**7 inch FPV racing quadcopter, sold wired**

**Who and why**
- Club racers and flying schools, who buy from a specialist web shop. They fit their own propellers, battery and action camera, and repair the craft at the field between heats.
- About 300 a year.

**Must fit**
- 7 inch (177.8 mm) propellers: 5 mm bore, hub 6.5 mm high.
- Six-cell pack, 22.2 V (25.2 V full), XT60 plug.
- FPV camera 14 mm wide, with two M2 threads in each side.
- Replacement motors with four M3 screws on a 16 to 19 mm circle.

**Size and mass**
- Size class 295 mm, measured motor to motor across the diagonal.
- Propellers clear each other and the body by at least 5 mm, seen from above.
- Without propellers it fits a case tray of 290 x 250 x 110 mm.
- At most 420 g without pack and propellers.

**Performance**
- Carries 0.6 kg on top: pack and action camera.
- Lifts three times its loaded weight in bursts of 10 s.
- Top rotor speed 21,500 rpm.

**Camera**
- Tilt set by hand tool from level to 50° up, with the middle of the picture clear.

**Use and repair**
- Outdoors in dry weather, on grass and dusty ground.
- One damaged corner can be changed with hand tools, without taking the other three off.
- Pilots carry few spares: one of each kind should fit any corner.
- Set-up by USB cable with the body closed.

---

**What the brief comes to**

The pieces add up to about 367 g and the leads to an estimated 18 g, together 385 g. With 0.6 kg on top, the craft weighs (0.385 + 0.6) x 9.81 = 9.7 N. Hover takes 2.4 N a rotor, and three times the weight takes 7.2 N. I size for 8 N a rotor. The top load then pulls 0.6 x 9.81 x 3.3 = 19 N. For a knock on the tail from a branch or a gate I take five times the weight, about 50 N, on one point.

**1. Rotors in a wide X**

A square X on a 295 mm diagonal puts each motor 104.3 mm out both ways. The propeller discs then pass 2 mm from the top plate's nose corner. I set the diagonals at 41° to the cross axis, which puts the motors at 111.3 mm sideways and 96.8 mm lengthwise. The nose corner gap grows to over 6 mm, and front and rear discs still clear by 193.5 − 177.8 = 15.7 mm.

**2. Four loose arms of one shape**

A frame cut as one X is lighter by its joints, but one broken corner scraps it all. So the arms are separate, 6 mm thick, chamfered on both faces, and two of them are turned over.

- They run at 35°, so their centre lines cross the body's at 19 mm fore and aft of the middle. Each root gets its own length of body.
- The roots butt on the centre lines between a 3 mm floor plate and a 2.5 mm clamp plate.
- Two screws a root go up into a steel keeper, 3 mm thick for a full diameter of thread. The root is forked round the inner screws, so it slides out once they are eased.
- The motor holes are slots covering 16 to 19 mm.

**3. Phenolic laminate for the plates**

Carbon and epoxy is far stiffer and stronger, but it conducts and screens radio. Here solder pads, bare board edges and a receiver sit millimetres from the plates, so I take phenolic laminate, which insulates. At the slots an arm has 11.6 x 6 mm of section, about 68 mm³ after the chamfers. Flight gives 8 x 94 / 68 = 11 MPa. A 100 N knock at a motor gives about 140 MPa, and the arm breaks. The arm is the easy spare, but this stays open: before release I ask the buyer whether it may break at such a knock. If not, the same outlines can be cut in carbon, with the leads and boards insulated from it.

**4. A small motor with a throttle limit**

- *Torque.* A 7 x 3.5 propeller needs an estimated 0.027 N m to hover. Three times the lift needs 0.081 N m, and the motor gives 0.09 N m at its peak and 0.05 N m lasting.
- *Heat.* At 12.5 A the coils make 12.5² x 0.18 = 28 W. In 3.7 J/K that is about 114 K in 15 s, so the throttle is limited there.
- *Why not larger.* A motor weighs about 24 g. Doubling that adds 95 g and takes the craft past 420 g.
- *Speed.* 1300 rpm/V x 22.2 V = 28,900 rpm unloaded.
- *Bearings.* The base's tube runs 4 mm down into the arm. This centres the motor and sets two MR84 bearings 10.3 mm apart.
- *Air gap.* It is 0.17 mm, so the bell's spigot and shaft bore are turned in one holding.
- *Propeller nut.* All four shafts have right-hand M5 threads. A nylon insert locks the nut whichever way the rotor turns, so one nut fits every corner.

**5. A body that stands up before it is closed**

The uprights ahead of the tail are pressed into floor grooves cut 0.02 mm under the measured sheet. They are 0.04 mm taller than the room between the plates, so the top plate pinches them. Routing may vary by more, so the tolerances must be worked out on trial cuts. Brackets with screws at each plate would add dozens of parts. Six M3 screws close the top.

The sides stand 35 mm apart. That takes boards on a 20 mm mount, the speed controller being 31 mm wide; it is too narrow for the usual boards on a 30.5 mm mount.

**6. The camera behind a metal X**

Two plates clamp the camera. Both screws of a side run in one curved slot centred on the tilt axis through the lens, so the camera swings about its lens through 0 to 75°. The lens looks through the upper V of a brace milled in one piece with its two pillars, from 7075. A separate brace would need fixings in pillars only 5 mm wide. The top plate's notch lies 5.7 mm ahead of the tilt axis and 9 mm above it, so the middle of the view stays clear to atan(9/5.7) = 57°.

**7. Tail and feet**

Two 3 mm brackets carry a shelf for the video transmitter. A cleat, with its ends in their feet, draws them down onto the floor. Hardened steel posts, just outside and ahead of the antenna feet, take knocks from the side; 50 N at a post's head puts 50 x 38 = 1,900 N mm into the 3 mm laminate floor. Whether that holds is to be tested; if not, a metal plate must spread it. Each foot is held by the motor screws, which clamp aluminium bushes, so a cracked foot does not slacken the motor. The bushes are slotted like the arm, for 16 to 19 mm.

**8. Leads**

- Motor leads drop through the outer slot and run under the arm with bullet plugs 2.8 mm thick. The plugs end 9.2 mm above the ground, against 9 mm for the floor plate.
- Battery leads leave through an arch in the left side. They are tied to a printed saddle, so a pull stops there and not at the solder.
- The camera wires have a loop of slack for the tilt.

**Making, at 300 a year**

- Plates: routed from sheet, with no tooling. Inside corners of their outlines are 1.2 mm or more, for a 2 mm bit.
- Nose cage and shelf blocks: milled. Standoffs, posts, crossbar, motor bases, bells, rings, shafts and nuts: turned, some then milled.
- Foot bushes: routed from 1.5 mm aluminium sheet.
- Keepers: laser cut and tapped. Cleat: sawn from bar, drilled and tapped.
- Feet: 1,200 a year, moulded in glass-filled nylon, tapered and cored to leave the mould.
- Lead saddle: printed in nylon.
- Flight controller: own four-layer board, machine placed.
- Bought: wound stators, magnets, bearings, speed controller (35 A a channel), camera, radios, antennas, plugs and screws.

**Assembly**

1. Lay the arms on the floor plate. Add clamp plate, keepers and short standoffs, and screw from below.
2. Build and balance the motors. Fit each with its foot by four screws.
3. Set the speed controller on its soft bushes, solder the motor leads while the pads lie open, and tie the battery leads. Add the flight controller.
4. Screw on the nose cage and long standoffs. Press in the camera with its plates, then the cheeks.
5. Fit the posts. Set the tail in as one unit and screw down its cleat.
6. Press in the sides, add receiver and antennas, and close the top.

**Changing an arm**

1. Part the bullet plugs, peel them off the arm, and take off motor and foot.
2. Remove the two keeper screws and ease the inner ones, and the top plate's, which pinch the side onto the arm. A rear arm also needs its standoff screw out, and the right one its lamp peeled off.
3. Pull the arm outwards.

**Check against the brief**

- Diagonal 295 mm: met.
- Propeller gaps of 5 mm: met, 15.7 mm between discs and over 6 mm to the body.
- Tray: met, 257 x 225 x 96 mm with the antenna.
- Mass of 420 g: met on paper, at 385 g with the leads. Weigh the first one.
- 0.6 kg on top: met. The laminate breaks in bending at about 100 MPa; the arms see 11 MPa. The top plate, 60 mm between posts, sees 19 x 60 / 4 / 15 = 19 MPa at its weakest section, even without the sides' support.
- Three times the weight for 10 s: 4 x 8 / 9.7 = 3.3 by estimate, with the load midway between the rotors. With it centred over the boards, 20 mm further forward, the front pair carries about 13% more and the figure falls to 2.9, which misses, so the instructions tell the pilot to strap the load midway. The propellers' own weight isn't in these sums and lowers both. To be tested, with the coil temperature; if it falls short, the motor must grow.
- 21,500 rpm: missed with a 7 inch propeller. The throttle limit holds a 7 x 3.5 at about 15,300 rpm; the full speed needs a lighter load. With that propeller it would take 0.09 x (21,500 / 15,300)² = 0.18 N m, so a motor about twice as heavy, and the craft would pass 420 g. Before the motor is released I ask the buyer: must the speed be reached with a 7 inch propeller on, and if so, may the craft weigh about 480 g? The four motors would then draw at least 4 x 0.18 N m x 2,250 rad/s / 22.2 V = 73 A, above the XT60's 60 A, so the plug's heating in a burst must be tested too. The model has only the small motor.
- Camera to 50°: met, with the middle clear to 57°. Between about 25° and 40° the lower screw of each side lies behind the nose cheek, out of a key's reach, so only the upper one can be tightened there. That stays open: the cheek must be reshaped, or the upper pair shown to hold alone. The frame hides about a third of the picture at 45°.
- Propeller, pack and camera mounts: met. A 6.5 mm hub leaves the nut 3.9 mm of thread, the plug is an XT60, and the camera has 14 mm between its plates and two M2 screws a side.
- Motor mount: met. Arm, foot and bushes all take 16 to 19 mm. Round bushes would take only 16 mm, and a motor with a wider circle would need another foot.
- One corner changed alone, one spare of each kind: met.
- USB with the body closed: met, through a side window. The USB-C socket ends at the board's right edge, 1.5 mm inside the side, and the window passes a plug body of 12 x 6.5 mm.
- Outdoors: to be tested. The bearings are shielded, but the motors and boards are open to grit and wet grass. The boards need lacquer, and the motors a mesh if grit jams the air gap.

Other weak spots:
- The arms ring at an estimated 60 Hz, which may trouble the gyro. If it does in flight, they must be thicker.
- There is no main fuse; whether the schools need one is a question for the buyer. The battery plug is the only hard disconnect.

design.py (build123d, millimetres) builds the pieces and their assembly, and ends with product, the parts list, where each made piece names the folder of its shop programs. Its other words: bodies: what moves as one, the first standing still; joins: how the copies of a body hold; joints: a tree, each at 0 in the pose drawn; holds_by: the pair that keeps a setting, or hand, or load; flexible: thin and springy; stops: copies that meet at the end of a range; cables: drawn only; order: each copy with the way it comes from, and how far; show: about six seconds of the product at work; in_place: wound, tied or threaded where it sits; yearly: how many are made in a year; spec: the ratings, loads, sizes and flows of such a product; drives: what moves each axis; tools: tool points with their payload; balances: it walks, flies, swims or balances. Part 1 of 2:

FILE: design.py
"""7 inch FPV racing quadcopter frame, size 295, with motors and wiring. Nose toward -y."""
from math import atan2, cos, degrees, hypot, radians, sin, sqrt, tan

from build123d import *


# ---- Layout
DIAGONAL, DIAGONAL_ANGLE, ARM_ANGLE = 295, 41, 35
MOTOR_X, MOTOR_Y = DIAGONAL / 2 * cos(radians(DIAGONAL_ANGLE)), DIAGONAL / 2 * sin(radians(DIAGONAL_ANGLE))
CORNERS = {"nose right": (1, -1), "tail right": (1, 1), "tail left": (-1, 1), "nose left": (-1, -1)}
SIDES = (1, -1)
FOOT_H, ARM_T, FLOOR_T, CLAMP_T, TOP_T, BAY_H = 12, 6, 3, 2.5, 2.5, 36
Z_DECK = FOOT_H
Z_BELLY, Z_ARM, Z_ROOF = Z_DECK - FLOOR_T, Z_DECK + ARM_T, Z_DECK + BAY_H
Z_CLAMP, Z_TOP = Z_ARM + CLAMP_T, Z_ROOF + TOP_T
M3_CLEAR, M2_CLEAR, PRESS_NUT_HOLE, PRESS_NUT_H = 3.2, 2.2, 4.2, 1.5
INSIDE_R, EDGE_BREAK, LEAD_IN, BURR = 1.2, 0.4, 0.3, 0.2  # inside corners clear a 2 mm router bit
# Upright plates are pressed into grooves of the floor, cut to the measured sheet, and so stand by themselves;
# they are taller than the standoffs by the pinch, so that the top plate clamps them
SILL_DEPTH, SILL_PRESS, HEAD_DEPTH, HEAD_PLAY, PINCH, SOCKET_PLAY = 2, 0.02, 1.5, 0.06, 0.04, 0.25
Z_SILL, Z_HEAD = Z_DECK - SILL_DEPTH, Z_ROOF + HEAD_DEPTH + PINCH

# ---- Arm: u runs outward from the motor axis, v across
SHANK_W, ROOT_W, PAD_W, TIP_W, TIP_U, ARM_CHAMFER = 16, 22, 26, 18, 16, 0.6
WAIST_X, ROOT_GAP, FORK_W = 20.5, 0.05, 3.4
SLOT_L, SLOT_W, SLOT_PITCH, SLOT_U = 25, 4.4, 30, -57
MOTOR_PCD, MOTOR_PCD_WIDE, PILOT_HOLE = 16, 19, 9.3  # motor mounts, 4 x M3 on 16 to 19
TIP_HOLE_D, TIP_HOLE_U, TIP_HOLE_V = 3.5, 11.6, 5.9
KEEPER_U, KEEPER_PITCH, KEEPER_W, KEEPER_T = -105, 9, 5.5, 3
FOOT_D, FOOT_SOLE_D, FOOT_EAR_T, FOOT_EAR_W = 13.5, 6.5, 1.5, 8
EAR_BUSH_D, EAR_HOLE = 5, 4.96  # the motor screws clamp metal, so a worn or broken foot neither slackens them nor lets them into the coils
EAR_SLOT = (MOTOR_PCD_WIDE - MOTOR_PCD) / 2  # foot and bushes take the same motor mounts as the arm
FOOT_CORE = (4.6, 7.2, 10)  # diameters and depth
BULLET_U, BULLET_L, BULLET_D = -62, 15, 2.8  # 2 mm bullet connectors

# ---- Body
STACK_Y, STACK_PITCH = -20, 20  # 20 x 20 M3 board stack
PILLAR_X, PILLAR_Y, PILLAR_W, PILLAR_BOW, PILLAR_THREAD, PILLAR_DRILL = 13.5, -73.5, 5, 2.5, 6, 7.2
STANDOFF_X, STANDOFF_D, MID_Y, REAR_Y, THREAD_DEPTH = 15, 5, -48, 12, 8
SIDE_X, SIDE_T, TOP_HALF, NOSE_HALF, NOTCH_Y = 17.5, 2, 20.5, 18.2, -75.7
SIDE_FRONT, SIDE_LEG, SIDE_TENONS, TENON_RAMP = -52, 3.6, ((-41, -35), (16, 22)), 2
ARCH = [(-16.5, Z_ARM), (-9, 27, 5), (0, 27, 6), (6, 22.5, 5), (8, Z_ARM)]
CHEEK_X, CHEEK_Y, CHEEK_SLOT_Y = 14.5, (-69.5, -52.5), -60.5
BRACE_T, BRACE_W, BRACE_ANGLE, BRACE_R, BRACE_BLEND = 2, 3.2, 52, 1.6, 1.5
FLOOR_WINDOW, FLOOR_WINDOWS_Y = (11, 12), (-44, -20, 0, 17, 42)
NOSE_HOLE_X, NOSE_HOLES_Y, NOSE_HOLE_D = 11.7, (-62, -56), 2.5
CAMERA_Y, CAMERA_Z, LENS_AHEAD = -70, 39, 6  # the tilt axis runs through the lens, which stays in the upper V of the brace
CAMERA_W, CAMERA_L, LENS_D, LENS_L, CAMERA_PITCH = 14, 8, 8, 10, 6  # 14 mm nano camera, 2 x M2 a side
CAMERA_BACK = LENS_L - LENS_AHEAD + CAMERA_L
CAMERA_TILT, TILT_RANGE, CAMERA_TENON, WAVE_T = 20, 75, (-67, -60.5), 0.5

# ---- Tail
BRACKET_T, BRACKET_FOOT, EYE, EYE_D = 3, (47.5, 65), (65.5, 58.5), 5
BRACKET_X = SIDE_X - BRACKET_T
SPACER = (28.5, 42)
CROSSBAR, CROSSBAR_D, SOCKET_DEPTH = (64, 51), 3, 1.8
CLEAT_Y, CLEAT_W, CLEAT_T, CLEAT_PITCH = 55, 6, 3, 18
TIE_REACH = BRACKET_X + SOCKET_DEPTH - 0.2  # of crossbar and cleat, from the middle
SHELF_Y, SHELF_Z, SHELF_T, SHELF_L = 47.5, 40, 2, 9
BLOCK_L, BLOCK_W, BLOCK_H, BLOCK_LEG, BLOCK_PITCH = 16, 5.4, 4, 3.5, 5
BLOCK_X, KEY_L, KEY_W, KEY_H = BRACKET_X - BLOCK_W / 2, 10, 2.4, 1.5
POST_X, POST_Y, POST_D, POST_H = 14.5, 71.6, 3, 38
POST_COLLAR, POST_RING, POST_NECK = (5.5, 1.5), (4.2, 23), (2.4, 34.3)  # each a diameter and a height above the floor
POST_STUD, POST_THREAD = 8, 6.5
ANTENNA_X, ANTENNA_Y, WHIP_H, WHIP_D, WHIP_BALL = 8.8, 76.4, 82, 1.5, 4.2
ANTENNA_FOOT_D, ANTENNA_FOOT_H, ANTENNA_THREAD, STUB_D, STUB_L = 5, 7.5, 6, 3, 12

# ---- Motor: heights from the top of the arm
BASE_D, BASE_T, TUBE_D, TUBE_H, PILOT_H, STATOR_SEAT_D, VENT_W = 21, 2.5, 9.2, 9.3, 4, 10.4, 6
BEARING_BORE, BEARING_D, BEARING_W, BEARING_SHOULDER = 4, 8, 3, 7.2  # MR84ZZ
BEARING_SEAT = BEARING_D + 0.02  # room for retaining compound
STATOR_D, STATOR_H, Z_STATOR, TEETH, END_TURN = 19.4, 5.6, 4.5, 12, 1  # 16 laminations; the end turns are two layers of wire on the core's coat
TOOTH_W, YOKE_D, SHOE_T, COIL_GAP = 1.6, 11, 0.5, 0.16
MAGNETS, MAGNET_H, MAGNET_W, MAGNET_T, MAGNET_PLAY, GLUE = 14, 6, 3.3, 0.9, 0.1, 0.03  # air gap 0.17
BELL_D, RING_BORE, RING_H, Z_RING = 23.5, 21.6, 7.4, 2.6
LIP_T, CROWN_H, CROWN_D, CROWN_FOOT_D = 0.6, 2.2, 20, 22.6
SPIGOT_H, SPIGOT_BORE, HUB_D, VAULT_D = 1.5, 19.9, 8.8, 18.8
SPOKES, SCALLOP_D, SCALLOP_AT = 4, 11.4, 10.6
Z_LIP = Z_RING + RING_H
Z_RIM = Z_LIP + LIP_T
Z_HUB, Z_VAULT, Z_CROWN = Z_RIM + 0.1, Z_STATOR + STATOR_H + END_TURN + 0.3, Z_RIM + CROWN_H
SEAT_D, SEAT_PRESS, FLANGE_D, FLANGE_T, STEP_D = 5.2, 0.03, 6.5, 0.8, 4.9
PROP_THREAD, SHAFT_THREAD, Z_SHAFT_TOP, Z_SHAFT_END = 5, 11, 25, -5.8  # M5 propeller shaft
SHIM_T, CIRCLIP_T, CIRCLIP_GROOVE, CIRCLIP_D = 0.2, 0.6, 3.2, 7  # DIN 6799; the shim is picked to take up the end play
NUT_D, NUT_SHANK, NUT_CONE, NECK_D, BALL_D, BALL_Z = 8, 7.6, 0.7, 6.4, 8.4, 12
NUT_FLATS, Z_FLATS, NUT_CORE, NUT_DRILL_DEPTH, NUT_THREAD = 7, 2.5, 4.2, 14.7, 13.5
NUT_MOUTH, Z_INSERT, INSERT_D, INSERT_BORE, INSERT_H = 5.2, 0.8, 6, 4.4, 1
ROTOR_TURN = 80

# ---- Electrics
PCB_T, PAD_T, BUSH_H, BUSH_D, BUSH_NECK = 1.6, 0.4, 8, 6, 4.2
Z_STACK = Z_CLAMP + PRESS_NUT_H
Z_ESC = Z_STACK + (BUSH_H - PCB_T) / 2
Z_FC = Z_ESC + BUSH_H
ESC_W, ESC_L, PHASE_X, PHASE_PITCH, PAD_Y, BATTERY_X = 31, 38, 10.3, 3, 17.3, 3.2
FC_W, FC_FRONT, FC_REAR, FC_CORNER = 32, -25, 20, 1.5
FC_SOCKETS = {"esc": (0, -21.7), "camera": (-11, -21.5), "video": (-9, 16.6), "receiver": (0, 16.6), "lamp": (9, 16.6), "usb": (12.4, -19)}
SOCKET_WAYS = {"camera": 3, "video": 4, "receiver": 4, "lamp": 2}
SH_RIM, SH_OFFSET, SH_MOUTH, SH_AXIS = 4.46, 0.45, 2.575, 3.06  # JST SH sockets, from the underside of their board and from their place
SH_HEAD, SH_GRIP = 1.6, 0.03
USB_L, USB_W, USB_H = 7.2, 8.9, 3.2  # USB-C socket
CAPACITOR_D, CAPACITOR_L, CAPACITOR_Y, CAPACITOR_LEG_X = 8, 15, 5, 1.75
PLUG_W, PLUG_H, PLUG_L, PLUG_PITCH, PLUG_CUP, PLUG_X = 15.6, 8.2, 16, 7.2, 4, -58  # XT60
BATTERY_LEAD_D, PIGTAIL_Y, PIGTAIL_PITCH = 3.2, -2, 3.4
Z_PADS, Z_PIGTAIL = Z_ESC + PCB_T + PAD_T, Z_ESC - PAD_T - BATTERY_LEAD_D / 2
SADDLE_PLAY, SADDLE_FLANGE, TONGUE_L, TONGUE_T, TIE_W, TIE_T = 0.2, 1.2, 5.5, 2, 2.5, 0.8
VTX_Y, VTX_W, VTX_H = 51, 18, 3.6
RECEIVER_Y, RECEIVER_Z, RECEIVER_SIZE = 19.9, 24, (3, 10, 16)
LAMP_AT, LAMP_SIZE = (21.6, 28), (3.5, 4.5, 1.6)
LEAD_D, LEAD_PITCH, LEAD_RISE, SHRINK_U, SHRINK_L = 1.6, 1.7, 1.1, -14.8, 5.2
RISER_X, RISER_Y = 6.5, 44.3  # where the motor leads rise to the speed controller

UP = (0, 0, 1)
ON_BASE = (Align.CENTER, Align.CENTER, Align.MIN)
HANGING = (Align.CENTER, Align.CENTER, Align.MAX)
STACK_HOLES = [(sx * STACK_PITCH / 2, STACK_Y + sy * STACK_PITCH / 2) for sx in SIDES for sy in SIDES]
ROOT_BOLTS = [(sx * STACK_PITCH / 2, STACK_PITCH / 2 - STACK_Y) for sx in SIDES]
PILLARS = [(sx * PILLAR_X, PILLAR_Y) for sx in SIDES]
MID_POSTS = [(sx * STANDOFF_X, MID_Y) for sx in SIDES]
REAR_POSTS = [(sx * STANDOFF_X, REAR_Y) for sx in SIDES]
TAIL_POSTS = [(sx * POST_X, POST_Y) for sx in SIDES]
ANTENNAS = [(sx * ANTENNA_X, ANTENNA_Y) for sx in SIDES]
CLEAT_BOLTS = [(sx * CLEAT_PITCH / 2, CLEAT_Y) for sx in SIDES]
SHELF_HOLES = [(sx * BLOCK_X, sy * BLOCK_PITCH / 2) for sx in SIDES for sy in SIDES]


def on_arm(u, v, sx=1, sy=1):
    """Where a point of an arm lies in plan."""
    c, s = cos(radians(ARM_ANGLE)), sin(radians(ARM_ANGLE))
    return sx * (MOTOR_X + u * c - v * s), sy * (MOTOR_Y + u * s + v * c)


def in_arm(x, y):
    """A point of the plan in the tail right arm's u and v."""
    return tuple(Vector(x - MOTOR_X, y - MOTOR_Y).rotate(Axis.Z, -ARM_ANGLE))[:2]


KEEPER_BOLTS = [on_arm(KEEPER_U, k * KEEPER_PITCH / 2, *corner) for corner in CORNERS.values() for k in SIDES]


def outline(corners, radius=INSIDE_R):
    """A polygon with round corners: (x, y), or (x, y, radius)."""
    with BuildSketch() as sketch:
        Polygon(*[c[:2] for c in corners], align=None)
        for x, y, *own in corners:
            if r := own[0] if own else radius:
                fillet(sketch.vertices().sort_by_distance((x, y, 0))[0], r)
    return sketch.sketch


def flipped(corners):
    return [(-x, *rest) for x, *rest in reversed(corners)]


def both_sides(half):
    return half + flipped(half)


def half_section(points):
    """The section (r, z) of a turned piece."""
    with BuildSketch(Plane.XZ) as sketch:
        Polygon(*points, align=None)
    return sketch.sketch


def grooves(runs, play):
    """Grooves for lengthwise plates, on both sides: each run is a plate's inner face, its two ends and its thickness.
    The plate's corners meet the round ends."""
    with BuildSketch() as sketch:
        for x, (front, rear), thick in runs:
            with Locations(*[(sx * (x + thick / 2), (front + rear) / 2) for sx in SIDES]):
                SlotCenterToCenter(rear - front - 0.4, thick + play, rotation=90)
    return sketch.sketch


CAMERA_HOLES = [(CAMERA_BACK - CAMERA_L / 2, s * CAMERA_PITCH / 2) for s in SIDES]
NOSE_GROOVES = [(CHEEK_X, CHEEK_Y, SIDE_T), (CAMERA_W / 2, CAMERA_TENON, SIDE_T)]


def mouths(part, end):
    """The edges of the openings in a plate's bottom (0) or top (-1) face."""
    return [edge for wire in part.faces().sort_by(Axis.Z)[end].inner_wires() for edge in wire.edges()]


def rim(part, *ends):
    """The outer edges of a plate's bottom (0) and top (-1) face."""
    return [edge for end in ends for edge in part.faces().sort_by(Axis.Z)[end].outer_wire().edges()]


# ======== Routed plates

def make_arm():
    """One shape for all four places; two are turned over. The roots butt on the centre lines
    and are forked round the inner screws, so that an arm pulls out alone"""
    edge_y = lambda x, v: MOTOR_Y + (x - MOTOR_X) * tan(radians(ARM_ANGLE)) + v / cos(radians(ARM_ANGLE))
    flank = [(-102, ROOT_W / 2, 10), (-94, SHANK_W / 2, 10), (-20, SHANK_W / 2, 14), (-6, PAD_W / 2, 12), (4, PAD_W / 2, 16), (TIP_U, TIP_W / 2, 4)]
    at_x = lambda x, v, r: (*in_arm(x, edge_y(x, v)), r)
    root, w = [at_x(ROOT_GAP, ROOT_W / 2, 1)], FORK_W / 2
    for (x, y), lip in zip(STACK_HOLES[1::-1], (ROOT_GAP, 3)):
        u, v = in_arm(x, -y)
        root += [at_x(ROOT_GAP, v + w, 0.8), (u + w, v + w, 1.6), (u + w, v - w, 1.6), at_x(lip, v - w, 0.8)]
    root += [(*in_arm(lip, ROOT_GAP), 0.8), (*in_arm(WAIST_X, ROOT_GAP), 1), at_x(WAIST_X, -ROOT_W / 2, 9)]
    with BuildPart() as arm:
        extrude(outline([(u, -v, r) for u, v, r in flank] + flank[::-1] + root), ARM_T, dir=UP)
        chamfer(rim(arm, 0, -1), ARM_CHAMFER)
        with BuildSketch():
            with Locations((SLOT_U, 0)), GridLocations(SLOT_PITCH, 0, 3, 1):
                SlotOverall(SLOT_L, SLOT_W)
            Circle(PILOT_HOLE / 2)
            with PolarLocations((MOTOR_PCD + MOTOR_PCD_WIDE) / 4, 4, 45):
                SlotCenterToCenter((MOTOR_PCD_WIDE - MOTOR_PCD) / 2, M3_CLEAR)
            with Locations((TIP_HOLE_U, TIP_HOLE_V), (TIP_HOLE_U, -TIP_HOLE_V)):
                Circle(TIP_HOLE_D / 2)
            with Locations((TIP_HOLE_U + 1, 0)):
                SlotOverall(5, 2.4, rotation=90)
            with Locations(*[(KEEPER_U, k * KEEPER_PITCH / 2) for k in SIDES], in_arm(*REAR_POSTS[0])):
                Circle(M3_CLEAR / 2)
        extrude(amount=ARM_T, mode=Mode.SUBTRACT)
    return arm.part


def make_floor_plate():
    half = [(7, NOTCH_Y, 2), (10, -77.8, 2.5), (15.5, -77.8, 3), (NOSE_HALF, -73, 5), (NOSE_HALF, -59, 6), (20.8, -54, 4), (20.8, -47, 2), (*on_arm(-99, 9.5, 1, -1), 2), (*on_arm(-99, -9.5, 1, -1), 3), (WAIST_X, -19.5, 9),
                   (WAIST_X, 6, 10), (31.5, 18, 15), (37.5, 28, 3), (25, 47.5, 3), (19, 51, 4), (19, 68, 8), (17, 75.5, 4), (7, 82.5, 5)]
    with BuildPart() as floor:
        extrude(outline(both_sides(half)), FLOOR_T, dir=UP)
        runs = NOSE_GROOVES + [(SIDE_X, (SIDE_FRONT, SIDE_FRONT + SIDE_LEG), SIDE_T), (BRACKET_X, BRACKET_FOOT, BRACKET_T)]
        extrude(Pos(0, 0, FLOOR_T) * grooves(runs, -SILL_PRESS), -SILL_DEPTH, dir=UP, mode=Mode.SUBTRACT)
        chamfer(mouths(floor, -1), LEAD_IN)
        with BuildSketch():
            with Locations(*PILLARS, *MID_POSTS, *REAR_POSTS, *TAIL_POSTS, *ANTENNAS, *STACK_HOLES, *ROOT_BOLTS, *KEEPER_BOLTS, *CLEAT_BOLTS):
                Circle(M3_CLEAR / 2)
            with Locations((0, -62), (0, 68.5)):
                SlotOverall(12, 4, rotation=90)
            with Locations((0, 78)):
                Circle(1.75)
            with Locations(*[(0, y) for y in FLOOR_WINDOWS_Y]):  # lightening
                RectangleRounded(*FLOOR_WINDOW, 3)
            with Locations(*[(sx * NOSE_HOLE_X, y) for sx in SIDES for y in NOSE_HOLES_Y]):
                Circle(NOSE_HOLE_D / 2)
        extrude(amount=FLOOR_T, mode=Mode.SUBTRACT)
    return floor.part


def make_clamp_plate():
    """Ties the four arm roots together and carries the press nuts"""
    with BuildPart() as plate:
        extrude(outline(both_sides([(15, -35, 4), (15, -6, 3), (9.5, -1, 3), (9.5, 19, 3), (15, 24, 3), (15, 35, 4)])), CLAMP_T, dir=UP)
        with Locations(*STACK_HOLES, *ROOT_BOLTS):
            Hole(PRESS_NUT_HOLE / 2)
    return plate.part


def make_top_plate():
    half = [(6.7, NOTCH_Y, 1.5), (10.4, -80.4, 2.5), (14.8, -80.4, 3), (NOSE_HALF, -75, 5), (NOSE_HALF, -53, 8), (TOP_HALF, -46, 8), (TOP_HALF, 28.5, 1), (17, 28.7, 1.5), (9, 22.5, 4)]
    side_window = [(15.3, -37.3), (9.2, -37.3), (2.2, -20.5), (12.2, 3.2), (15.3, 3.2)]
    windows = [[(-11.2, -57), (11.2, -57), (0, -30)], [(-10, 13.2), (10, 13.2), (0, -11.5)], side_window, flipped(side_window)]
    with BuildPart() as top:
        extrude(outline(both_sides(half)), TOP_T, dir=UP)
        chamfer(rim(top, -1), EDGE_BREAK)
        runs = NOSE_GROOVES + [(SIDE_X, (front - TENON_RAMP, rear + TENON_RAMP), SIDE_T) for front, rear in SIDE_TENONS]
        extrude(grooves(runs, HEAD_PLAY), HEAD_DEPTH, dir=UP, mode=Mode.SUBTRACT)
        chamfer(mouths(top, 0), LEAD_IN)
        for window in windows:
            extrude(outline(window), TOP_T, dir=UP, mode=Mode.SUBTRACT)
        with Locations(*PILLARS, *MID_POSTS, *REAR_POSTS):
            Hole(M3_CLEAR / 2)
    return top.part


def make_side_truss():
    """Drawn in the frame's y and z, as the other lengthwise plates are. The top plate clamps it on the arms."""
    leg, shoulder, head = SIDE_FRONT + SIDE_LEG, Z_ROOF + PINCH, Z_HEAD - 0.3
    tenons = [corner for front, rear in reversed(SIDE_TENONS) for corner in ((rear + TENON_RAMP, shoulder), (rear, head), (front, head), (front - TENON_RAMP, shoulder))]
    edge = [(SIDE_FRONT, Z_SILL, LEAD_IN), (leg, Z_SILL, LEAD_IN), (leg, Z_ARM), *ARCH, (29, Z_ARM), (32, 29, 6), (32, 44, 3), (27, shoulder, 2), *tenons, (SIDE_FRONT, shoulder, 2)]
    windows = [[(-47, 26.5), (-28, 29, 5), (-22.5, 38.5), (-47, 42)], [(-33, 45.3), (-25, 45.3), (-25, 40.3)], [(-16.5, 43.8), (7, 43.8), (6, 37.5, 3), (-3.5, 32.5, 4)],
               [(1, 32), (8.5, 35.5), (8.5, 25.5)], [(15.5, 27), (25, 29.5), (22, 40.5), (15.5, 40.5)]]
    with BuildPart() as side:
        extrude(outline(edge), SIDE_T, dir=UP)
        for window in windows:
            extrude(outline(window), SIDE_T, dir=UP, mode=Mode.SUBTRACT)
        with Locations(SPACER, (-16, 31.5)):
            Hole(M3_CLEAR / 2)
    return side.part


def make_nose_cheek():
    front, rear = CHEEK_Y
    edge = [(front, Z_SILL, 0.3), (rear, Z_SILL, 0.3), (rear, 16, 15), (rear - 2, 32, 40), (rear, 45, 10), (rear, Z_HEAD, 0.6),
            (front, Z_HEAD, 0.6), (front, 46, 6), (front + 3.5, 34, 30), (front, 15, 15)]
    with BuildPart() as cheek:
        extrude(outline(edge), SIDE_T, dir=UP)
        with BuildSketch(), Locations((CHEEK_SLOT_Y, 30)):
            SlotOverall(24, 4.4, rotation=90)  # a ball-ended key reaches the camera screws through it
        extrude(amount=SIDE_T, mode=Mode.SUBTRACT)
    return cheek.part


def make_camera_plate():
    """Both screws of a side run in one curved slot, which swings the camera about its lens and ends its tilt"""
    (front, rear), (behind, above) = CAMERA_TENON, CAMERA_HOLES[0]
    radius, spread = hypot(behind, above), degrees(atan2(above, behind)) - 0.6
    edge = [(front, Z_SILL, 0.3), (rear, Z_SILL, 0.3), (rear, 25, 10), (CAMERA_Y + 12.5, 33, 10), (CAMERA_Y + 12.5, 43, 4), (rear, 46, 2), (rear, Z_HEAD, 0.6),
            (front, Z_HEAD, 0.6), (front, 35.5, 3), (CAMERA_Y - 4, 34, 2.5), (CAMERA_Y - 4, 27.5, 2.5), (front, 25, 4)]
    with BuildPart() as plate:
        extrude(outline(edge), SIDE_T, dir=UP)
        with BuildSketch():
            with BuildLine(mode=Mode.PRIVATE) as swing:
                CenterArc((CAMERA_Y, CAMERA_Z), radius, -TILT_RANGE - spread, TILT_RANGE + 2 * spread)
            SlotArc(swing.edge(), M2_CLEAR)
        extrude(amount=SIDE_T, mode=Mode.SUBTRACT)
    return plate.part


def make_right_bracket():
    toe, heel = BRACKET_FOOT
    edge = [(25.2, 28, 2), (33, 28, 2), (35.5, 33.5, 4), (40, 38.5, 6), (61.5, 44, 1.5), (61.5, 28.5, 5), (54, 20.5, 12), (toe, 15, 2), (toe, Z_SILL, 0.5), (heel, Z_SILL, 0.5),
            (heel, 16, 4), (68.5, 27, 8), (68.5, 49, 8), (72.4, 62.6, 4.8), (62.6, 64.2, 4.8), (52, 49.5, 12), (25.2, 45.3, 2)]
    with BuildPart() as bracket:
        extrude(outline(edge), BRACKET_T, dir=UP)
        chamfer(rim(bracket, 0, -1), EDGE_BREAK)
        with Locations(EYE):
            Hole(EYE_D / 2)
        with Locations(SPACER):
            Hole(M3_CLEAR / 2)
        with BuildSketch():  # sockets for the crossbar, the shelf block's key and the cleat
            with Locations(CROSSBAR):
                Circle((CROSSBAR_D + 0.1) / 2)
            with Locations((SHELF_Y, SHELF_Z + SHELF_T + BLOCK_H / 2)):
                SlotOverall(KEY_L + SOCKET_PLAY, KEY_W + SOCKET_PLAY)
            with Locations((CLEAT_Y, Z_DECK + PINCH + (CLEAT_T + SOCKET_PLAY) / 2)):
                SlotCenterToCenter(CLEAT_W, CLEAT_T + SOCKET_PLAY)
        extrude(amount=SOCKET_DEPTH, mode=Mode.SUBTRACT)
    return bracket.part


def make_left_bracket():
    with BuildPart() as bracket:
        add(make_right_bracket())
        mirror(about=Plane.XY, mode=Mode.REPLACE)
    return bracket.part


def make_tail_shelf():
    wide = BRACKET_X - 0.1
    with BuildPart() as shelf:
        extrude(outline(both_sides([(wide, -SHELF_L / 2, 1), (wide, SHELF_L / 2, 1), (8.6, SHELF_L / 2), (8.6, 9.5, 1.5)])), SHELF_T, dir=UP)
        with Locations(*SHELF_HOLES):
            Hole(M2_CLEAR / 2)
        with Locations((0, 3)), GridLocations(7, 0, 2, 1):
            Hole(1.25)
    return shelf.part


# ======== Metal fittings

def brace_windows():
    """The four openings that leave the X, in the frame's x, and z from its middle."""
    inner, beyond, angle = PILLAR_X - PILLAR_W / 2, BAY_H / 2 + 3 * BRACE_R, radians(BRACE_ANGLE)
    middle, high = inner * tan(angle), BRACE_W / 2 / cos(angle)
    side = [(BRACE_W / 2 / sin(angle), 0), (inner, high - middle), (inner, middle - high)]
    upper = [(0, high), *both_sides([(inner, middle + high), (inner, beyond)])]
    return [outline(corners, BRACE_R) for corners in (side, flipped(side), upper, [(x, -z) for x, z in reversed(upper)])]


def make_nose_cage():
    """Two bowed pillars with the X brace between their fronts, in one piece; drawn from the middle between the screw axes."""
    w, h = PILLAR_W / 2, BAY_H / 2
    with BuildPart() as hollow:
        with BuildSketch(Plane.YZ):
            with BuildLine():
                ThreePointArc((BRACE_T - w, -h), (BRACE_T - w - PILLAR_BOW, 0), (BRACE_T - w, h))
                Polyline((BRACE_T - w, h), (w, h), (w, -h), (BRACE_T - w, -h))
            make_face()
        extrude(amount=PILLAR_X - w, both=True)
        fillet(hollow.edges().filter_by(GeomType.CIRCLE), BRACE_BLEND)
    with BuildPart() as cage:
        with BuildSketch(Plane.YZ):
            with BuildLine():
                ThreePointArc((-w, -h), (-w - PILLAR_BOW, 0), (-w, h))
                Polyline((-w, h), (w, h), (w, h - THREAD_DEPTH))
                ThreePointArc((w, h - THREAD_DEPTH), (-0.8, 0), (w, THREAD_DEPTH - h))
                Polyline((w, THREAD_DEPTH - h), (w, -h), (-w, -h))
            make_face()
        extrude(amount=PILLAR_X + w, both=True)
        chamfer([edge for end in (0, -1) for edge in cage.faces().sort_by(Axis.X)[end].edges()], EDGE_BREAK)
        add(hollow.part, mode=Mode.SUBTRACT)
        for window in brace_windows():
            extrude(Plane.XZ * window, 2 * PILLAR_W, both=True, mode=Mode.SUBTRACT)
        with Locations(*[Plane((x, 0, end * h), z_dir=(0, 0, end)) for x, _ in PILLARS for end in SIDES]):
            Hole(1.5, PILLAR_THREAD)
            Hole(1.25, PILLAR_DRILL)
    return cage.part


def standoff(length):
    """Round, M3 at both ends."""
    with BuildPart() as post:
        Cylinder(STANDOFF_D / 2, length, align=ON_BASE)
        chamfer(post.edges().filter_by(GeomType.CIRCLE), BURR)
        with Locations(Plane.XY.offset(length), Plane.YX):
            Hole(1.5, THREAD_DEPTH)
            Hole(1.25, THREAD_DEPTH + 1.5)
    return post.part


def make_long_standoff():
    return standoff(BAY_H)


def make_short_standoff():
    return standoff(BAY_H - ARM_T)


def make_bracket_spacer():
    return standoff(2 * BRACKET_X)


def make_crossbar():
    with BuildPart() as bar:
        Cylinder(CROSSBAR_D / 2, 2 * TIE_REACH, align=ON_BASE)
        chamfer(bar.edges().filter_by(GeomType.CIRCLE), LEAD_IN)
    return bar.part


def make_tail_cleat():
    """Its ends lie in the brackets' feet, and 2 x M3 draw them down into the floor"""
    with BuildPart() as cleat:
        Box(2 * TIE_REACH, CLEAT_W, CLEAT_T, align=ON_BASE)
        with GridLocations(CLEAT_PITCH, 0, 2, 1):
            Hole(1.5)
    return cleat.part


def make_tail_post():
    """Stands on its collar, with an M3 stud through the floor and a ball at its head."""
    r, (collar, z_collar), (bead, z_bead), (neck, z_neck) = POST_D / 2, *[(d / 2, z) for d, z in (POST_COLLAR, POST_RING, POST_NECK)]
    z_ball = POST_H - r - sqrt(r**2 - neck**2)
    with BuildPart() as post:
        with BuildSketch(Plane.XZ):
            with BuildLine():
                Polyline((0, POST_H), (0, -POST_STUD), (r - 0.4, -POST_STUD), (r, 0.4 - POST_STUD), (r, 0), (collar, 0), (collar, z_collar), (r + 0.5, z_collar), (r, z_collar + 0.5),
                         (r, z_bead - 1.5), (bead, z_bead - 0.5), (bead, z_bead + 0.5), (r, z_bead + 1), (r, z_neck - 0.3), (neck, z_neck), (neck, z_ball))
                RadiusArc((neck, z_ball), (0, POST_H), -r)
            make_face()
        revolve(axis=Axis.Z)
    return post.part


def make_arm_keeper():
    with BuildPart() as keeper:
        with BuildSketch():
            SlotCenterToCenter(KEEPER_PITCH, KEEPER_W, rotation=90)
        extrude(amount=KEEPER_T)
        with GridLocations(0, KEEPER_PITCH, 1, 2):
            Hole(1.5)
    return keeper.part


def make_ear_bush():
    """Drawn from the screw of the narrowest motor mount; its slot runs outward to the widest."""
    with BuildPart() as bush:
        with BuildSketch(), Locations((EAR_SLOT / 2, 0)):
            SlotCenterToCenter(EAR_SLOT, EAR_BUSH_D)
            SlotCenterToCenter(EAR_SLOT, M3_CLEAR, mode=Mode.SUBTRACT)
        extrude(amount=FOOT_EAR_T)
    return bush.part


def make_shelf_block():
    """Straddles the shelf, 2 x M2; its key lies in the bracket. Drawn in the frame's y and z."""
    inner = BLOCK_L / 2 - 2.4
    with BuildPart() as block:
        extrude(outline(both_sides([(inner, 0, 1.1), (inner, -BLOCK_LEG, 0.5), (BLOCK_L / 2, -BLOCK_LEG, 0.5), (BLOCK_L / 2, BLOCK_H, 0.8)])), BLOCK_W, dir=UP)
        with BuildSketch(Plane.XY.offset(BLOCK_W)), Locations((0, BLOCK_H / 2)):
            SlotOverall(KEY_L, KEY_W)
        extrude(amount=KEY_H)
        with Locations(Plane((0, BLOCK_H, BLOCK_W / 2), x_dir=(1, 0, 0), z_dir=(0, 1, 0))), GridLocations(BLOCK_PITCH, 0, 2, 1):
            Hole(1, BLOCK_H)
    return block.part


# ======== Plastic fittings

def make_foot():
    """Hangs from z = 0 on the four motor screws; cored from above."""
    with BuildPart() as foot:
        revolve(half_section([(0, 0), (FOOT_D / 2, 0), (FOOT_D / 2 - 0.8, -7), (FOOT_SOLE_D / 2, -FOOT_H), (0, -FOOT_H)]), Axis.Z)
        fillet(foot.edges().filter_by(GeomType.CIRCLE).filter_by(lambda e: e.center().Z < -1), 1.5)
        with BuildSketch():  # ears
            for turn in SIDES:
                SlotCenterToCenter(MOTOR_PCD_WIDE, FOOT_EAR_W, rotation=45 * turn)
        extrude(amount=-FOOT_EAR_T)
        with Locations((0, 0, -FOOT_EAR_T)), PolarLocations(MOTOR_PCD / 2, 4, 45):
            Cone(3.5, 3.3, FOOT_H, align=HANGING, mode=Mode.SUBTRACT)
        with BuildSketch(), PolarLocations((MOTOR_PCD + MOTOR_PCD_WIDE) / 4, 4, 45):
            SlotCenterToCenter(EAR_SLOT, EAR_HOLE)
        extrude(amount=-FOOT_EAR_T, mode=Mode.SUBTRACT)
        Cone(FOOT_CORE[0] / 2, FOOT_CORE[1] / 2, FOOT_CORE[2], align=HANGING, mode=Mode.SUBTRACT)
    return foot.part


def make_lead_saddle():
    """Fills the left truss's arch and keeps the battery leads off its edge; a tie binds them to the tongue, so that a pull ends here.
    Drawn in the frame's y and z, from the truss's outer face inward"""
    arch = outline([(ARCH[0][0], Z_ARM, 0), *ARCH[1:-1], (ARCH[-1][0], Z_ARM, 0)])
    inside, width, z_bed = SIDE_T + SADDLE_PLAY, PIGTAIL_PITCH + BATTERY_LEAD_D, Z_PIGTAIL - BATTERY_LEAD_D / 2
    with BuildPart() as saddle:
        for grow, low, high in ((SADDLE_FLANGE, -SADDLE_PLAY - SADDLE_FLANGE, -SADDLE_PLAY), (-SADDLE_PLAY, -SADDLE_PLAY, inside), (SADDLE_FLANGE, inside, inside + SADDLE_FLANGE)):
            with BuildSketch(Plane.XY.offset(low)):
                add(arch)
                offset(amount=grow, kind=Kind.INTERSECTION)
            extrude(amount=high - low)
        split(bisect_by=Plane.ZX.offset(Z_ARM), keep=Keep.TOP)
        with Locations((PIGTAIL_Y, z_bed - TONGUE_T / 2, -SADDLE_PLAY - SADDLE_FLANGE)):
            Box(width, TONGUE_T, TONGUE_L, align=HANGING)
            with Locations((0, -TIE_T / 2, -TONGUE_L)):
                Box(width, TONGUE_T + TIE_T, SADDLE_FLANGE, align=ON_BASE)
        with BuildSketch(), Locations((PIGTAIL_Y, Z_PIGTAIL + SADDLE_PLAY / 2)):
            SlotCenterToCenter(PIGTAIL_PITCH + SADDLE_PLAY, BATTERY_LEAD_D + SADDLE_PLAY)
        extrude(amount=inside + SADDLE_FLANGE, both=True, mode=Mode.SUBTRACT)
    return saddle.part


# ======== Motor, 19.4 x 5.6 outrunner: all but the ball nut drawn from the top of the arm

def vent_outline():
    """Four such notches let the air up into the coils; one is the way out for the three leads."""
    with BuildSketch() as vent, Locations((-BASE_D / 2, 0)):
        RectangleRounded(9.6, VENT_W, 1.7)
    return vent.sketch


def magnet_pocket():
    """Fourteen of these leave teeth on the bell's spigot, which space the magnets and centre the ring"""
    with BuildSketch() as pocket, Locations(((SPIGOT_BORE + RING_BORE) / 4, 0)):
        RectangleRounded(5.2, MAGNET_W + MAGNET_PLAY, 1.6)
    return pocket.sketch


def make_motor_base():
    """The bearing tube runs on into the arm as a pilot, which sets the bearings far apart"""
    with BuildPart() as base:
        Cylinder(BASE_D / 2, BASE_T, align=ON_BASE)
        Cylinder(STATOR_SEAT_D / 2, Z_STATOR, align=ON_BASE)
        with Locations((0, 0, -PILOT_H)):
            Cylinder(TUBE_D / 2, PILOT_H + TUBE_H, align=ON_BASE)
        Hole(BEARING_SHOULDER / 2)
        with Locations(Plane.XY.offset(TUBE_H), Plane.YX.offset(PILOT_H)):
            CounterSinkHole(BEARING_SEAT / 2, BEARING_SEAT / 2 + BURR, BEARING_W, 90)
        tube_ends = [base.edges().group_by(Axis.Z)[end].sort_by(SortBy.RADIUS)[-1] for end in (0, -1)]
        chamfer([e for e in base.edges().filter_by(GeomType.CIRCLE) if abs(e.radius - BASE_D / 2) < 0.01] + tube_ends, BURR)
        with PolarLocations(MOTOR_PCD / 2, 4, 45):
            Hole(1.5)
        with BuildSketch(), PolarLocations(0, 4):
            add(vent_outline())
        extrude(amount=BASE_T, mode=Mode.SUBTRACT)
    return base.part


def make_bell():
    spigot, z_spigot = RING_BORE / 2 - GLUE, Z_LIP - SPIGOT_H
    with BuildPart() as bell:
        revolve(half_section([(SEAT_D / 2, Z_HUB + BURR), (SEAT_D / 2 + BURR, Z_HUB), (SPIGOT_BORE / 2, Z_HUB), (SPIGOT_BORE / 2, z_spigot), (spigot - BURR, z_spigot),
                              (spigot, z_spigot + BURR), (spigot, Z_LIP), (BELL_D / 2, Z_LIP), (BELL_D / 2, Z_RIM), (CROWN_FOOT_D / 2, Z_RIM), (CROWN_D / 2, Z_CROWN),
                              (SEAT_D / 2, Z_CROWN)]), Axis.Z)
        with BuildSketch(Plane.XY.offset(Z_HUB)):  # room for the coils' end turns
            Circle(VAULT_D / 2)
            Circle(HUB_D / 2, mode=Mode.SUBTRACT)
        extrude(amount=Z_VAULT - Z_HUB, mode=Mode.SUBTRACT)
        with Locations((0, 0, Z_RIM)), PolarLocations(SCALLOP_AT, SPOKES):
            Cylinder(SCALLOP_D / 2, CROWN_H, align=ON_BASE, mode=Mode.SUBTRACT)
        with BuildSketch(Plane.XY.offset(z_spigot)), PolarLocations(0, MAGNETS):
            add(magnet_pocket())
        extrude(amount=SPIGOT_H, mode=Mode.SUBTRACT)
    return bell.part


def make_flux_ring():
    with BuildPart() as ring:
        with Locations((0, 0, Z_RING)):
            Cylinder(BELL_D / 2, RING_H, align=ON_BASE)
        Hole(RING_BORE / 2)
        chamfer(ring.edges().filter_by(GeomType.CIRCLE), BURR)
    return ring.part


def make_motor_shaft():
    """Journal, flange, bell seat and M5 thread"""
    r, seat, groove, top = BEARING_BORE / 2, (SEAT_D + SEAT_PRESS) / 2, -PILOT_H - SHIM_T, PROP_THREAD / 2
    z_flange = Z_HUB - FLANGE_T
    with BuildPart() as shaft:
        revolve(half_section([(0, Z_SHAFT_END), (r - LEAD_IN, Z_SHAFT_END), (r, Z_SHAFT_END + LEAD_IN), (r, groove - CIRCLIP_T - 0.05), (CIRCLIP_GROOVE / 2, groove - CIRCLIP_T - 0.05),
                              (CIRCLIP_GROOVE / 2, groove), (r, groove), (r, TUBE_H), (STEP_D / 2, TUBE_H), (STEP_D / 2, z_flange), (FLANGE_D / 2, z_flange), (FLANGE_D / 2, Z_HUB),
                              (seat, Z_HUB), (seat, Z_CROWN - 0.4), (top, Z_CROWN - 0.1), (top, Z_SHAFT_TOP - 0.5), (top - 0.5, Z_SHAFT_TOP), (0, Z_SHAFT_TOP)]), Axis.Z)
    return shaft.part


def make_ball_nut():
    """M5 propeller nut, run down on the bell; a hub of 6.5 lifts it by as much, and 3.9 of thread still bear.
    A nylon insert behind its mouth locks it in both ways of turning; the flats take a 7 mm spanner"""
    z_neck = BALL_Z - sqrt(BALL_D**2 - NECK_D**2) / 2
    with BuildPart() as nut:
        with BuildSketch(Plane.XZ):
            with BuildLine():
                Polyline((0, BALL_Z + BALL_D / 2), (0, 0), (NUT_D / 2, 0), (NUT_D / 2, NUT_SHANK), (NECK_D / 2, NUT_SHANK + NUT_CONE), (NECK_D / 2, z_neck))
                RadiusArc((NECK_D / 2, z_neck), (0, BALL_Z + BALL_D / 2), -BALL_D / 2)
            make_face()
        revolve(axis=Axis.Z)
        with Locations((0, 0, Z_FLATS)), GridLocations(0, NUT_FLATS + 2, 1, 2):
            Box(NUT_D, 2, NUT_SHANK + NUT_CONE - Z_FLATS, align=ON_BASE, mode=Mode.SUBTRACT)
        with Locations(Plane.YX):
            Hole(NUT_MOUTH / 2, Z_INSERT)
            Hole(PROP_THREAD / 2, NUT_THREAD)
            Hole(NUT_CORE / 2, NUT_DRILL_DEPTH)
        with Locations((0, 0, Z_INSERT)):
            Cylinder(INSERT_D / 2, INSERT_H, align=ON_BASE, mode=Mode.SUBTRACT)
    return nut.part


def make_stator():
    with BuildPart() as core:
        with BuildSketch(Plane.XY.offset(Z_STATOR)):
            Circle(STATOR_D / 2)
            Circle(STATOR_D / 2 - SHOE_T, mode=Mode.SUBTRACT)
            with PolarLocations(STATOR_D / 2, TEETH, 180 / TEETH):
                Rectangle(3, 1.1, mode=Mode.SUBTRACT)
            with PolarLocations((STATOR_D - SHOE_T) / 4, TEETH):
                Rectangle((STATOR_D - SHOE_T) / 2, TOOTH_W)
            Circle(YOKE_D / 2)
            Circle(TUBE_D / 2 + GLUE, mode=Mode.SUBTRACT)
        extrude(amount=STATOR_H)
    return core.part


def make_winding():
    """Twelve coils that fill the slots, their crossovers, and the splice to the three leads."""
    inner, outer = YOKE_D / 2 + 0.1, STATOR_D / 2 - SHOE_T - 0.1
    flank = [(r, r * tan(radians(180 / TEETH)) - COIL_GAP / 2) for r in (outer, inner)]
    with BuildPart() as coil:
        with BuildSketch(Plane.XY.offset(Z_STATOR - END_TURN)):
            Polygon(*flank, *[(r, -w) for r, w in reversed(flank)], align=None)
            Circle(outer, mode=Mode.INTERSECT)
        extrude(amount=STATOR_H + 2 * END_TURN)
        fillet([edge for edge in rim(coil, 0, -1) if abs(edge.center().Y) > 0.1], END_TURN)
        with Locations((0, 0, Z_STATOR)):
            Box(STATOR_D, TOOTH_W, STATOR_H, align=ON_BASE, mode=Mode.SUBTRACT)
    with BuildPart() as winding:
        with PolarLocations(0, TEETH):
            add(coil.part)
        with BuildSketch(Plane.XY.offset(Z_STATOR - END_TURN + 0.05)):
            Circle(inner + 1.5)
            Circle(inner + 0.6, mode=Mode.SUBTRACT)
        extrude(amount=0.45)
        with Locations((-inner - 1.4, 0, 0.4)):
            Box(1.8, 3 * LEAD_PITCH, Z_STATOR - END_TURN - 0.1, align=ON_BASE)
    return winding.part


def make_magnet():
    outer = RING_BORE / 2 - GLUE
    with BuildPart() as magnet:
        with BuildSketch(Plane.XY.offset(Z_LIP - MAGNET_H)):
            Circle(outer)
            Circle(outer - MAGNET_T, mode=Mode.SUBTRACT)
            Rectangle(BELL_D, MAGNET_W, align=(Align.MIN, Align.CENTER), mode=Mode.INTERSECT)
        extrude(amount=MAGNET_H)
    return magnet.part


def make_balancing_putty():
    """Each glued rotor is spun on a balancer; a dab under the magnets, of the size and at the place that it shows, brings it to G6.3 (0.04 g mm)"""
    outer, top = RING_BORE / 2, Z_LIP - MAGNET_H
    with BuildPart() as putty:
        revolve(half_section([(outer - 0.8, top - 1), (outer, top - 1), (outer, top), (outer - 0.8, top)]), Axis.Z, 40)
    return putty.part


# ======== Bought parts

def ring(bore, outside, height):
    with BuildPart() as part:
        Cylinder(outside / 2, height, align=ON_BASE)
        Hole(bore / 2)
    return part.part


def make_outer_ring():
    """With its two shields."""
    with BuildPart() as outer:
        Cylinder(BEARING_D / 2, BEARING_W, align=ON_BASE)
        Hole(BEARING_D / 2 - 0.55)
        with Locations((0, 0, 0.3)):
            Cylinder(BEARING_D / 2 - 0.5, BEARING_W - 0.6, align=ON_BASE)
        Hole(STEP_D / 2 + 0.1)
    return outer.part


def make_nut_insert():
    """Slit, so that it curls into the nut's groove; drawn at its free bore, which the thread presses open."""
    with BuildPart() as insert:
        add(ring(INSERT_BORE, INSERT_D, INSERT_H))
        Box(INSERT_D, 1, INSERT_H, align=(Align.MIN, Align.CENTER, Align.MIN), mode=Mode.SUBTRACT)
    return insert.part


def make_circlip():
    with BuildPart() as clip:
        with BuildSketch():
            Circle(CIRCLIP_D / 2)
            Circle(CIRCLIP_GROOVE / 2, mode=Mode.SUBTRACT)
            with Locations((2, 0)):
                Rectangle(4, 2.7, mode=Mode.SUBTRACT)
        extrude(amount=CIRCLIP_T)
    return clip.part


def button_screw(length):
    """ISO 7380 M3."""
    with BuildPart() as screw:
        with BuildSketch(Plane.XZ):
            with BuildLine():
                Polyline((1.3, 1.65), (0, 1.65), (0, -length), (1.15, -length), (1.5, 0.35 - length), (1.5, 0), (2.85, 0), (2.85, 0.25))
                RadiusArc((2.85, 0.25), (1.3, 1.65), -2.8)
            make_face()
        revolve(axis=Axis.Z)
        with BuildSketch(Plane.XY.offset(1.65)):
            RegularPolygon(1, 6, major_radius=False)
        extrude(amount=-1.1, mode=Mode.SUBTRACT)
    return screw.part


def cap_screw(length):
    """ISO 4762 M2."""
    with BuildPart() as screw:
        Cylinder(1.9, 2, align=ON_BASE)
        Cylinder(1, length, align=HANGING)
        with BuildSketch(Plane.XY.offset(2)):
            RegularPolygon(0.75, 6, major_radius=False)
        extrude(amount=-1.1, mode=Mode.SUBTRACT)
    return screw.part


def make_lock_nut():
    """ISO 10511 M3."""
    with BuildPart() as nut:
        with BuildSketch():
            RegularPolygon(2.75, 6, major_radius=False)
        extrude(amount=2.4)
        Cylinder(2.5, 4, align=ON_BASE)
        Hole(1.5)
    return nut.part


def make_press_nut():
    with BuildPart() as nut:
        Cylinder(3.15, PRESS_NUT_H, align=ON_BASE)
        Cylinder(PRESS_NUT_HOLE / 2, 0.9, align=HANGING)
        Hole(1.5)
    return nut.part


def make_board_bush():
    with BuildPart() as bush:
        Cylinder(BUSH_D / 2, BUSH_H, align=ON_BASE)
        chamfer(bush.edges().filter_by(GeomType.CIRCLE), 0.5)
        with Locations((0, 0, BUSH_H / 2)):
            Cylinder(BUSH_D, PCB_T, mode=Mode.SUBTRACT)
            Cylinder(BUSH_NECK / 2, PCB_T)
        Hole(1.5)
    return bush.part


def side_socket():
    """JST SH, 8 ways, lying on its board; the origin is the middle of its mouth."""
    with BuildPart() as socket:
        with Locations((0, 0, PCB_T - SH_AXIS)):
            Box(10, 4.25, SH_RIM - PCB_T, align=(Align.CENTER, Align.MIN, Align.MIN))
        Box(8.6, 2.9, 1.4, mode=Mode.SUBTRACT)
    return socket.part


def make_flight_controller():
    """The board, with the sockets that take the leads' plugs."""
    with BuildPart() as board:
        with BuildSketch(), Locations((0, (FC_FRONT + FC_REAR) / 2)):
            RectangleRounded(FC_W, FC_REAR - FC_FRONT, FC_CORNER)
        extrude(amount=PCB_T)
        with GridLocations(STACK_PITCH, STACK_PITCH, 2, 2):
            Hole(BUSH_NECK / 2)
        for name, ways in SOCKET_WAYS.items():
            x, y = FC_SOCKETS[name]
            with Locations((x, y + SH_OFFSET, SH_RIM)):
                Box(ways + 2, 2.9, SH_RIM - PCB_T, align=HANGING)
                Box(ways + 0.6, 1.5, 2.1, align=HANGING, mode=Mode.SUBTRACT)
        with Locations((0, FC_SOCKETS["esc"][1] - SH_MOUTH, SH_AXIS)):
            add(side_socket())
        with Locations((*FC_SOCKETS["usb"], PCB_T)):  # its mouth faces the right truss's window
            Box(USB_L, USB_W, USB_H, align=ON_BASE)
            with Locations((USB_L / 2, 0, USB_H / 2)):
                Box(USB_L - 1, USB_W - 0.6, USB_H - 0.7, align=(Align.MAX, Align.CENTER, Align.CENTER), mode=Mode.SUBTRACT)
    return board.part


def make_speed_controller():
    """24 MOSFETs, four processors with their gate drivers, a shunt, solder pads and the harness socket."""
    with BuildPart() as esc:
        with BuildSketch():
            RectangleRounded(ESC_W, ESC_L, 1.5)
        extrude(amount=PCB_T)
        with GridLocations(STACK_PITCH, STACK_PITCH, 2, 2):
            Hole(BUSH_NECK / 2)
        with Locations((0, 0, PCB_T / 2)), GridLocations(21, 0, 2, 1), GridLocations(4, 4, 2, 3):
            Box(3.3, 3.3, PCB_T + 2)
        with GridLocations(6, 7, 2, 4):
            Box(4, 4, 0.9, align=HANGING)
        with Locations((0, 0, PCB_T)):
            with GridLocations(2 * PHASE_X, 2 * PAD_Y, 2, 2), GridLocations(PHASE_PITCH, 0, 3, 1):
                Box(2.2, 3, PAD_T, align=ON_BASE)
            with Locations((0, PAD_Y - 1, PAD_T)), GridLocations(2 * BATTERY_X, 0, 2, 1):
                Box(5.4, 5, PCB_T + 2 * PAD_T, align=HANGING)
            with GridLocations(4.5, 3, 2, 6):
                Box(3.2, 1.6, 1.4, align=ON_BASE)
            with Locations((0, 11)):
                Box(6.3, 3.2, 0.8, align=ON_BASE)
        with Locations((0, 0.3 - ESC_L / 2, SH_AXIS)):
            add(side_socket())
    return esc.part


def make_capacitor():
    """Lies along y on the clamp plate; its sleeved legs reach over to the battery pads at the origin."""
    front, z_axis = CAPACITOR_Y - STACK_Y - PAD_Y, Z_CLAMP + CAPACITOR_D / 2 - Z_PADS
    with BuildPart() as capacitor:
        with Locations(Plane((0, front, z_axis), z_dir=(0, 1, 0))):
            Cylinder(CAPACITOR_D / 2, CAPACITOR_L, align=ON_BASE)
        fillet(capacitor.edges().filter_by(GeomType.CIRCLE), 0.5)
        for x in (CAPACITOR_LEG_X, -CAPACITOR_LEG_X):
            with BuildLine() as leg:
                FilletPolyline((x, -1.5, 0), (x, -1.5, 2), (x, front - 1.5, 2), (x, front - 1.5, z_axis), (x, front + 0.5, z_axis), radius=0.7)
            with BuildSketch(), Locations((x, -1.5)):
                Circle(0.3)
            sweep(path=leg.line)
            with Locations((x, -1.5)):
                Cone(1.2, 0.4, 1, align=ON_BASE)
    return capacitor.part

def make_battery_plug():
    """XT60, male; hangs from z = 0 with its mouth toward +y."""
    axis = Plane((0, -PLUG_L / 2, -PLUG_H / 2), x_dir=(1, 0, 0), z_dir=(0, 1, 0))
    with BuildPart() as plug:
        Box(PLUG_W, PLUG_L, PLUG_H, align=HANGING)
        chamfer(plug.edges().filter_by(Axis.Y).group_by(Axis.X)[-1], 2)
        with Locations((0, PLUG_L / 2 - 3.5, -PLUG_H / 2)):
            Box(PLUG_W - 3.4, 7, PLUG_H - 1.6, mode=Mode.SUBTRACT)
        with Locations((0, -1.5, -PLUG_H)):
            Box(PLUG_W, 3, 0.6, align=ON_BASE, mode=Mode.SUBTRACT)
        with Locations(axis.offset(-PLUG_CUP)), GridLocations(PLUG_PITCH, 0, 2, 1):
            Cylinder(1.75, PLUG_L + PLUG_CUP - 1, align=ON_BASE)
    return plug.part


def signal_plug(ways, thick=1.5):
    """JST SH housing; z = 0 is the rim of its socket."""
    with BuildPart() as plug:
        Box(ways + 2, 2.8, SH_HEAD, align=ON_BASE)
        Box(ways + 0.6 + SH_GRIP, thick + SH_GRIP, 1.4, align=HANGING)
    return plug.part


def make_camera():
    """Looks toward -y; the origin lies on the tilt axis. 2 x M2 in each side."""
    with BuildPart() as camera:
        with Locations((0, CAMERA_BACK - CAMERA_L / 2)):
            Box(CAMERA_W, CAMERA_L, CAMERA_W)
        fillet(camera.edges().filter_by(Axis.Y), 1.5)
        with Locations(Plane.XZ.offset(LENS_AHEAD)):
            Cylinder(LENS_D / 2, LENS_L, align=HANGING)
            Hole(LENS_D / 2 - 0.8, 0.4)
        for side in SIDES:
            with Locations(*[Plane((side * CAMERA_W / 2, y, z), z_dir=(side, 0, 0)) for y, z in CAMERA_HOLES]):
                Hole(1, 3.5)
    return camera.part


def make_video_transmitter():
    with BuildPart() as unit:
        Box(VTX_W, VTX_W, VTX_H - 1.4, align=ON_BASE)
        with Locations((1.5, -1.5)):
            Box(VTX_W - 5, VTX_W - 5, VTX_H, align=ON_BASE)
        with Locations((0, VTX_W / 2 - 1.6)):
            Cylinder(1, VTX_H, align=ON_BASE)
    return unit.part


def tile(size):
    """A small sleeved or potted module."""
    with BuildPart() as unit:
        Box(*size, align=ON_BASE)
        fillet(unit.edges().filter_by(Axis.Z), 0.6)
    return unit.part


def antenna_foot():
    """Tapped M3 from below; the coaxial lead leaves at its top."""
    with BuildPart() as foot:
        Cylinder(ANTENNA_FOOT_D / 2, ANTENNA_FOOT_H, align=ON_BASE)
        with Locations(Plane.YX):
            Hole(1.5, ANTENNA_THREAD)
    return foot.part


def make_whip_antenna():
    with BuildPart() as whip:
        add(antenna_foot())
        with Locations((0, 0, WHIP_H)):
            Cylinder(WHIP_D / 2, WHIP_H - ANTENNA_FOOT_H, align=HANGING)
            Sphere(WHIP_BALL / 2)
    return whip.part


def make_receiver_antenna():
    with BuildPart() as stub:
        add(antenna_foot())
        with Locations((0, 0, ANTENNA_FOOT_H)):
            Cylinder(STUB_D / 2, STUB_L, align=ON_BASE)
        fillet(stub.edges().sort_by(Axis.Z)[-1], 0.8)
    return stub.part


def make_phase_plug():
    """Three sleeved bullet connectors side by side; they pass an arm's slot edgewise."""
    with BuildPart() as plug:
        with BuildSketch(Plane.YZ):
            SlotCenterToCenter(2 * BULLET_D, BULLET_D)
            with GridLocations(BULLET_D, 0, 3, 1):
                Circle(LEAD_D / 2 + 0.1, mode=Mode.SUBTRACT)
        extrude(amount=BULLET_L / 2, both=True)
    return plug.part


def make_lead_tie():
    """Binds the two battery leads to the saddle's tongue."""
    with BuildSketch() as bundle, Locations((PIGTAIL_Y, Z_PIGTAIL)):
        SlotCenterToCenter(PIGTAIL_PITCH, BATTERY_LEAD_D)
        Rectangle(PIGTAIL_PITCH + BATTERY_LEAD_D, BATTERY_LEAD_D / 2 + TONGUE_T, align=(Align.CENTER, Align.MAX))
    with BuildPart() as tie:
        with BuildSketch():
            add(bundle.sketch)
            offset(amount=TIE_T)
            add(bundle.sketch, mode=Mode.SUBTRACT)
        extrude(amount=TIE_W / 2, both=True)
    return tie.part


def make_lead_sleeve():
    with BuildPart() as sleeve:
        with BuildSketch(Plane.YZ), Locations((0, LEAD_RISE)):
            SlotCenterToCenter(2 * LEAD_PITCH, 2 * LEAD_RISE)
            SlotCenterToCenter(2 * LEAD_PITCH, LEAD_D + 0.1, mode=Mode.SUBTRACT)
        extrude(amount=SHRINK_L / 2, both=True)
    return sleeve.part


# ======== Places

def heading(sx, sy):
    return {(1, 1): ARM_ANGLE, (1, -1): -ARM_ANGLE, (-1, 1): 180 - ARM_ANGLE, (-1, -1): 180 + ARM_ANGLE}[sx, sy]


def upright(x):
    return Plane.YZ.offset(x).location


def pair(x, thick):
    return upright(x), upright(-x - thick)


PADS = [Pos(sx * MOTOR_X, sy * MOTOR_Y, Z_ARM) * Rot(0, 0, heading(sx, sy)) for sx, sy in CORNERS.values()]
ARMS = [pad * (Pos(0, 0, -ARM_T) if sx == sy else Rot(180, 0, 0)) for pad, (sx, sy) in zip(PADS, CORNERS.values())]
ROTORS = [Pos(pad.position) * Rot(0, 0, ROTOR_TURN - 45) for pad in PADS]
OVER = Rot(180, 0, 0)
BEARING_HEIGHTS = (-PILOT_H, TUBE_H - BEARING_W)
EARS = [pad * Pos(0, 0, -ARM_T - FOOT_EAR_T) * spot for pad in PADS for spot in PolarLocations(MOTOR_PCD / 2, 4, 45)]
CAMERA_PLACE = Pos(0, CAMERA_Y, CAMERA_Z) * Rot(-CAMERA_TILT, 0, 0)
CAMERA_SEATS = [CAMERA_PLACE * Pos(s * (CAMERA_W / 2 + SIDE_T), y, z) * Rot(0, s * 90, 0) for s in SIDES for y, z in CAMERA_HOLES]
SADDLE_PLACE = upright(-SIDE_X - SIDE_T)
SOCKET_RIMS = {name: Pos(x, STACK_Y + y + SH_OFFSET, Z_FC + SH_RIM) for name, (x, y) in FC_SOCKETS.items()}
HARNESS_ENDS = [Pos(0, STACK_Y + y, z + SH_AXIS) * Rot(90, 0, 0) for y, z in ((0.3 - ESC_L / 2, Z_ESC), (FC_SOCKETS["esc"][1] - SH_MOUTH, Z_FC))]

if __name__ == "__main__":
    arm, keeper, foot, lead_sleeve = make_arm(), make_arm_keeper(), make_foot(), make_lead_sleeve()
    side_truss, cheek, camera_plate = make_side_truss(), make_nose_cheek(), make_camera_plate()
    long_standoff, short_standoff, block, post = make_long_standoff(), make_short_standoff(), make_shelf_block(), make_tail_post()
    ear_bush, phase_plug, putty, insert = make_ear_bush(), make_phase_plug(), make_balancing_putty(), make_nut_insert()
    base, stator, winding, bell, flux_ring, magnet = make_motor_base(), make_stator(), make_winding(), make_bell(), make_flux_ring(), make_magnet()
    shaft, ball_nut, circlip, shim = make_motor_shaft(), make_ball_nut(), make_circlip(), ring(BEARING_BORE, STEP_D, SHIM_T)
    outer_ring, inner_ring, bush, press_nut = make_outer_ring(), ring(BEARING_BORE, STEP_D + 0.1, BEARING_W), make_board_bush(), make_press_nut()
    plugs = {2: signal_plug(2), 3: signal_plug(3), 4: signal_plug(4), 8: signal_plug(8, 1.4)}
    m3 = {length: button_screw(length) for length in (6, 8, 10, 12, 14, 35)}
    m2 = {length: cap_screw(length) for length in (5, 6)}
    washer, wave_washer, lock_nut = ring(M3_CLEAR, 7, 0.5), ring(M2_CLEAR, 5, WAVE_T), make_lock_nut()
    assembly = Compound(children=[
        Pos(0, 0, Z_BELLY) * make_floor_plate(),  # Floor plate-1
        *[place * arm for place in ARMS],  # Arm
        Pos(0, 0, Z_ARM) * make_clamp_plate(),  # Clamp plate-1
        *[Pos(x, y, Z_CLAMP) * press_nut for x, y in STACK_HOLES + ROOT_BOLTS],  # Press nut
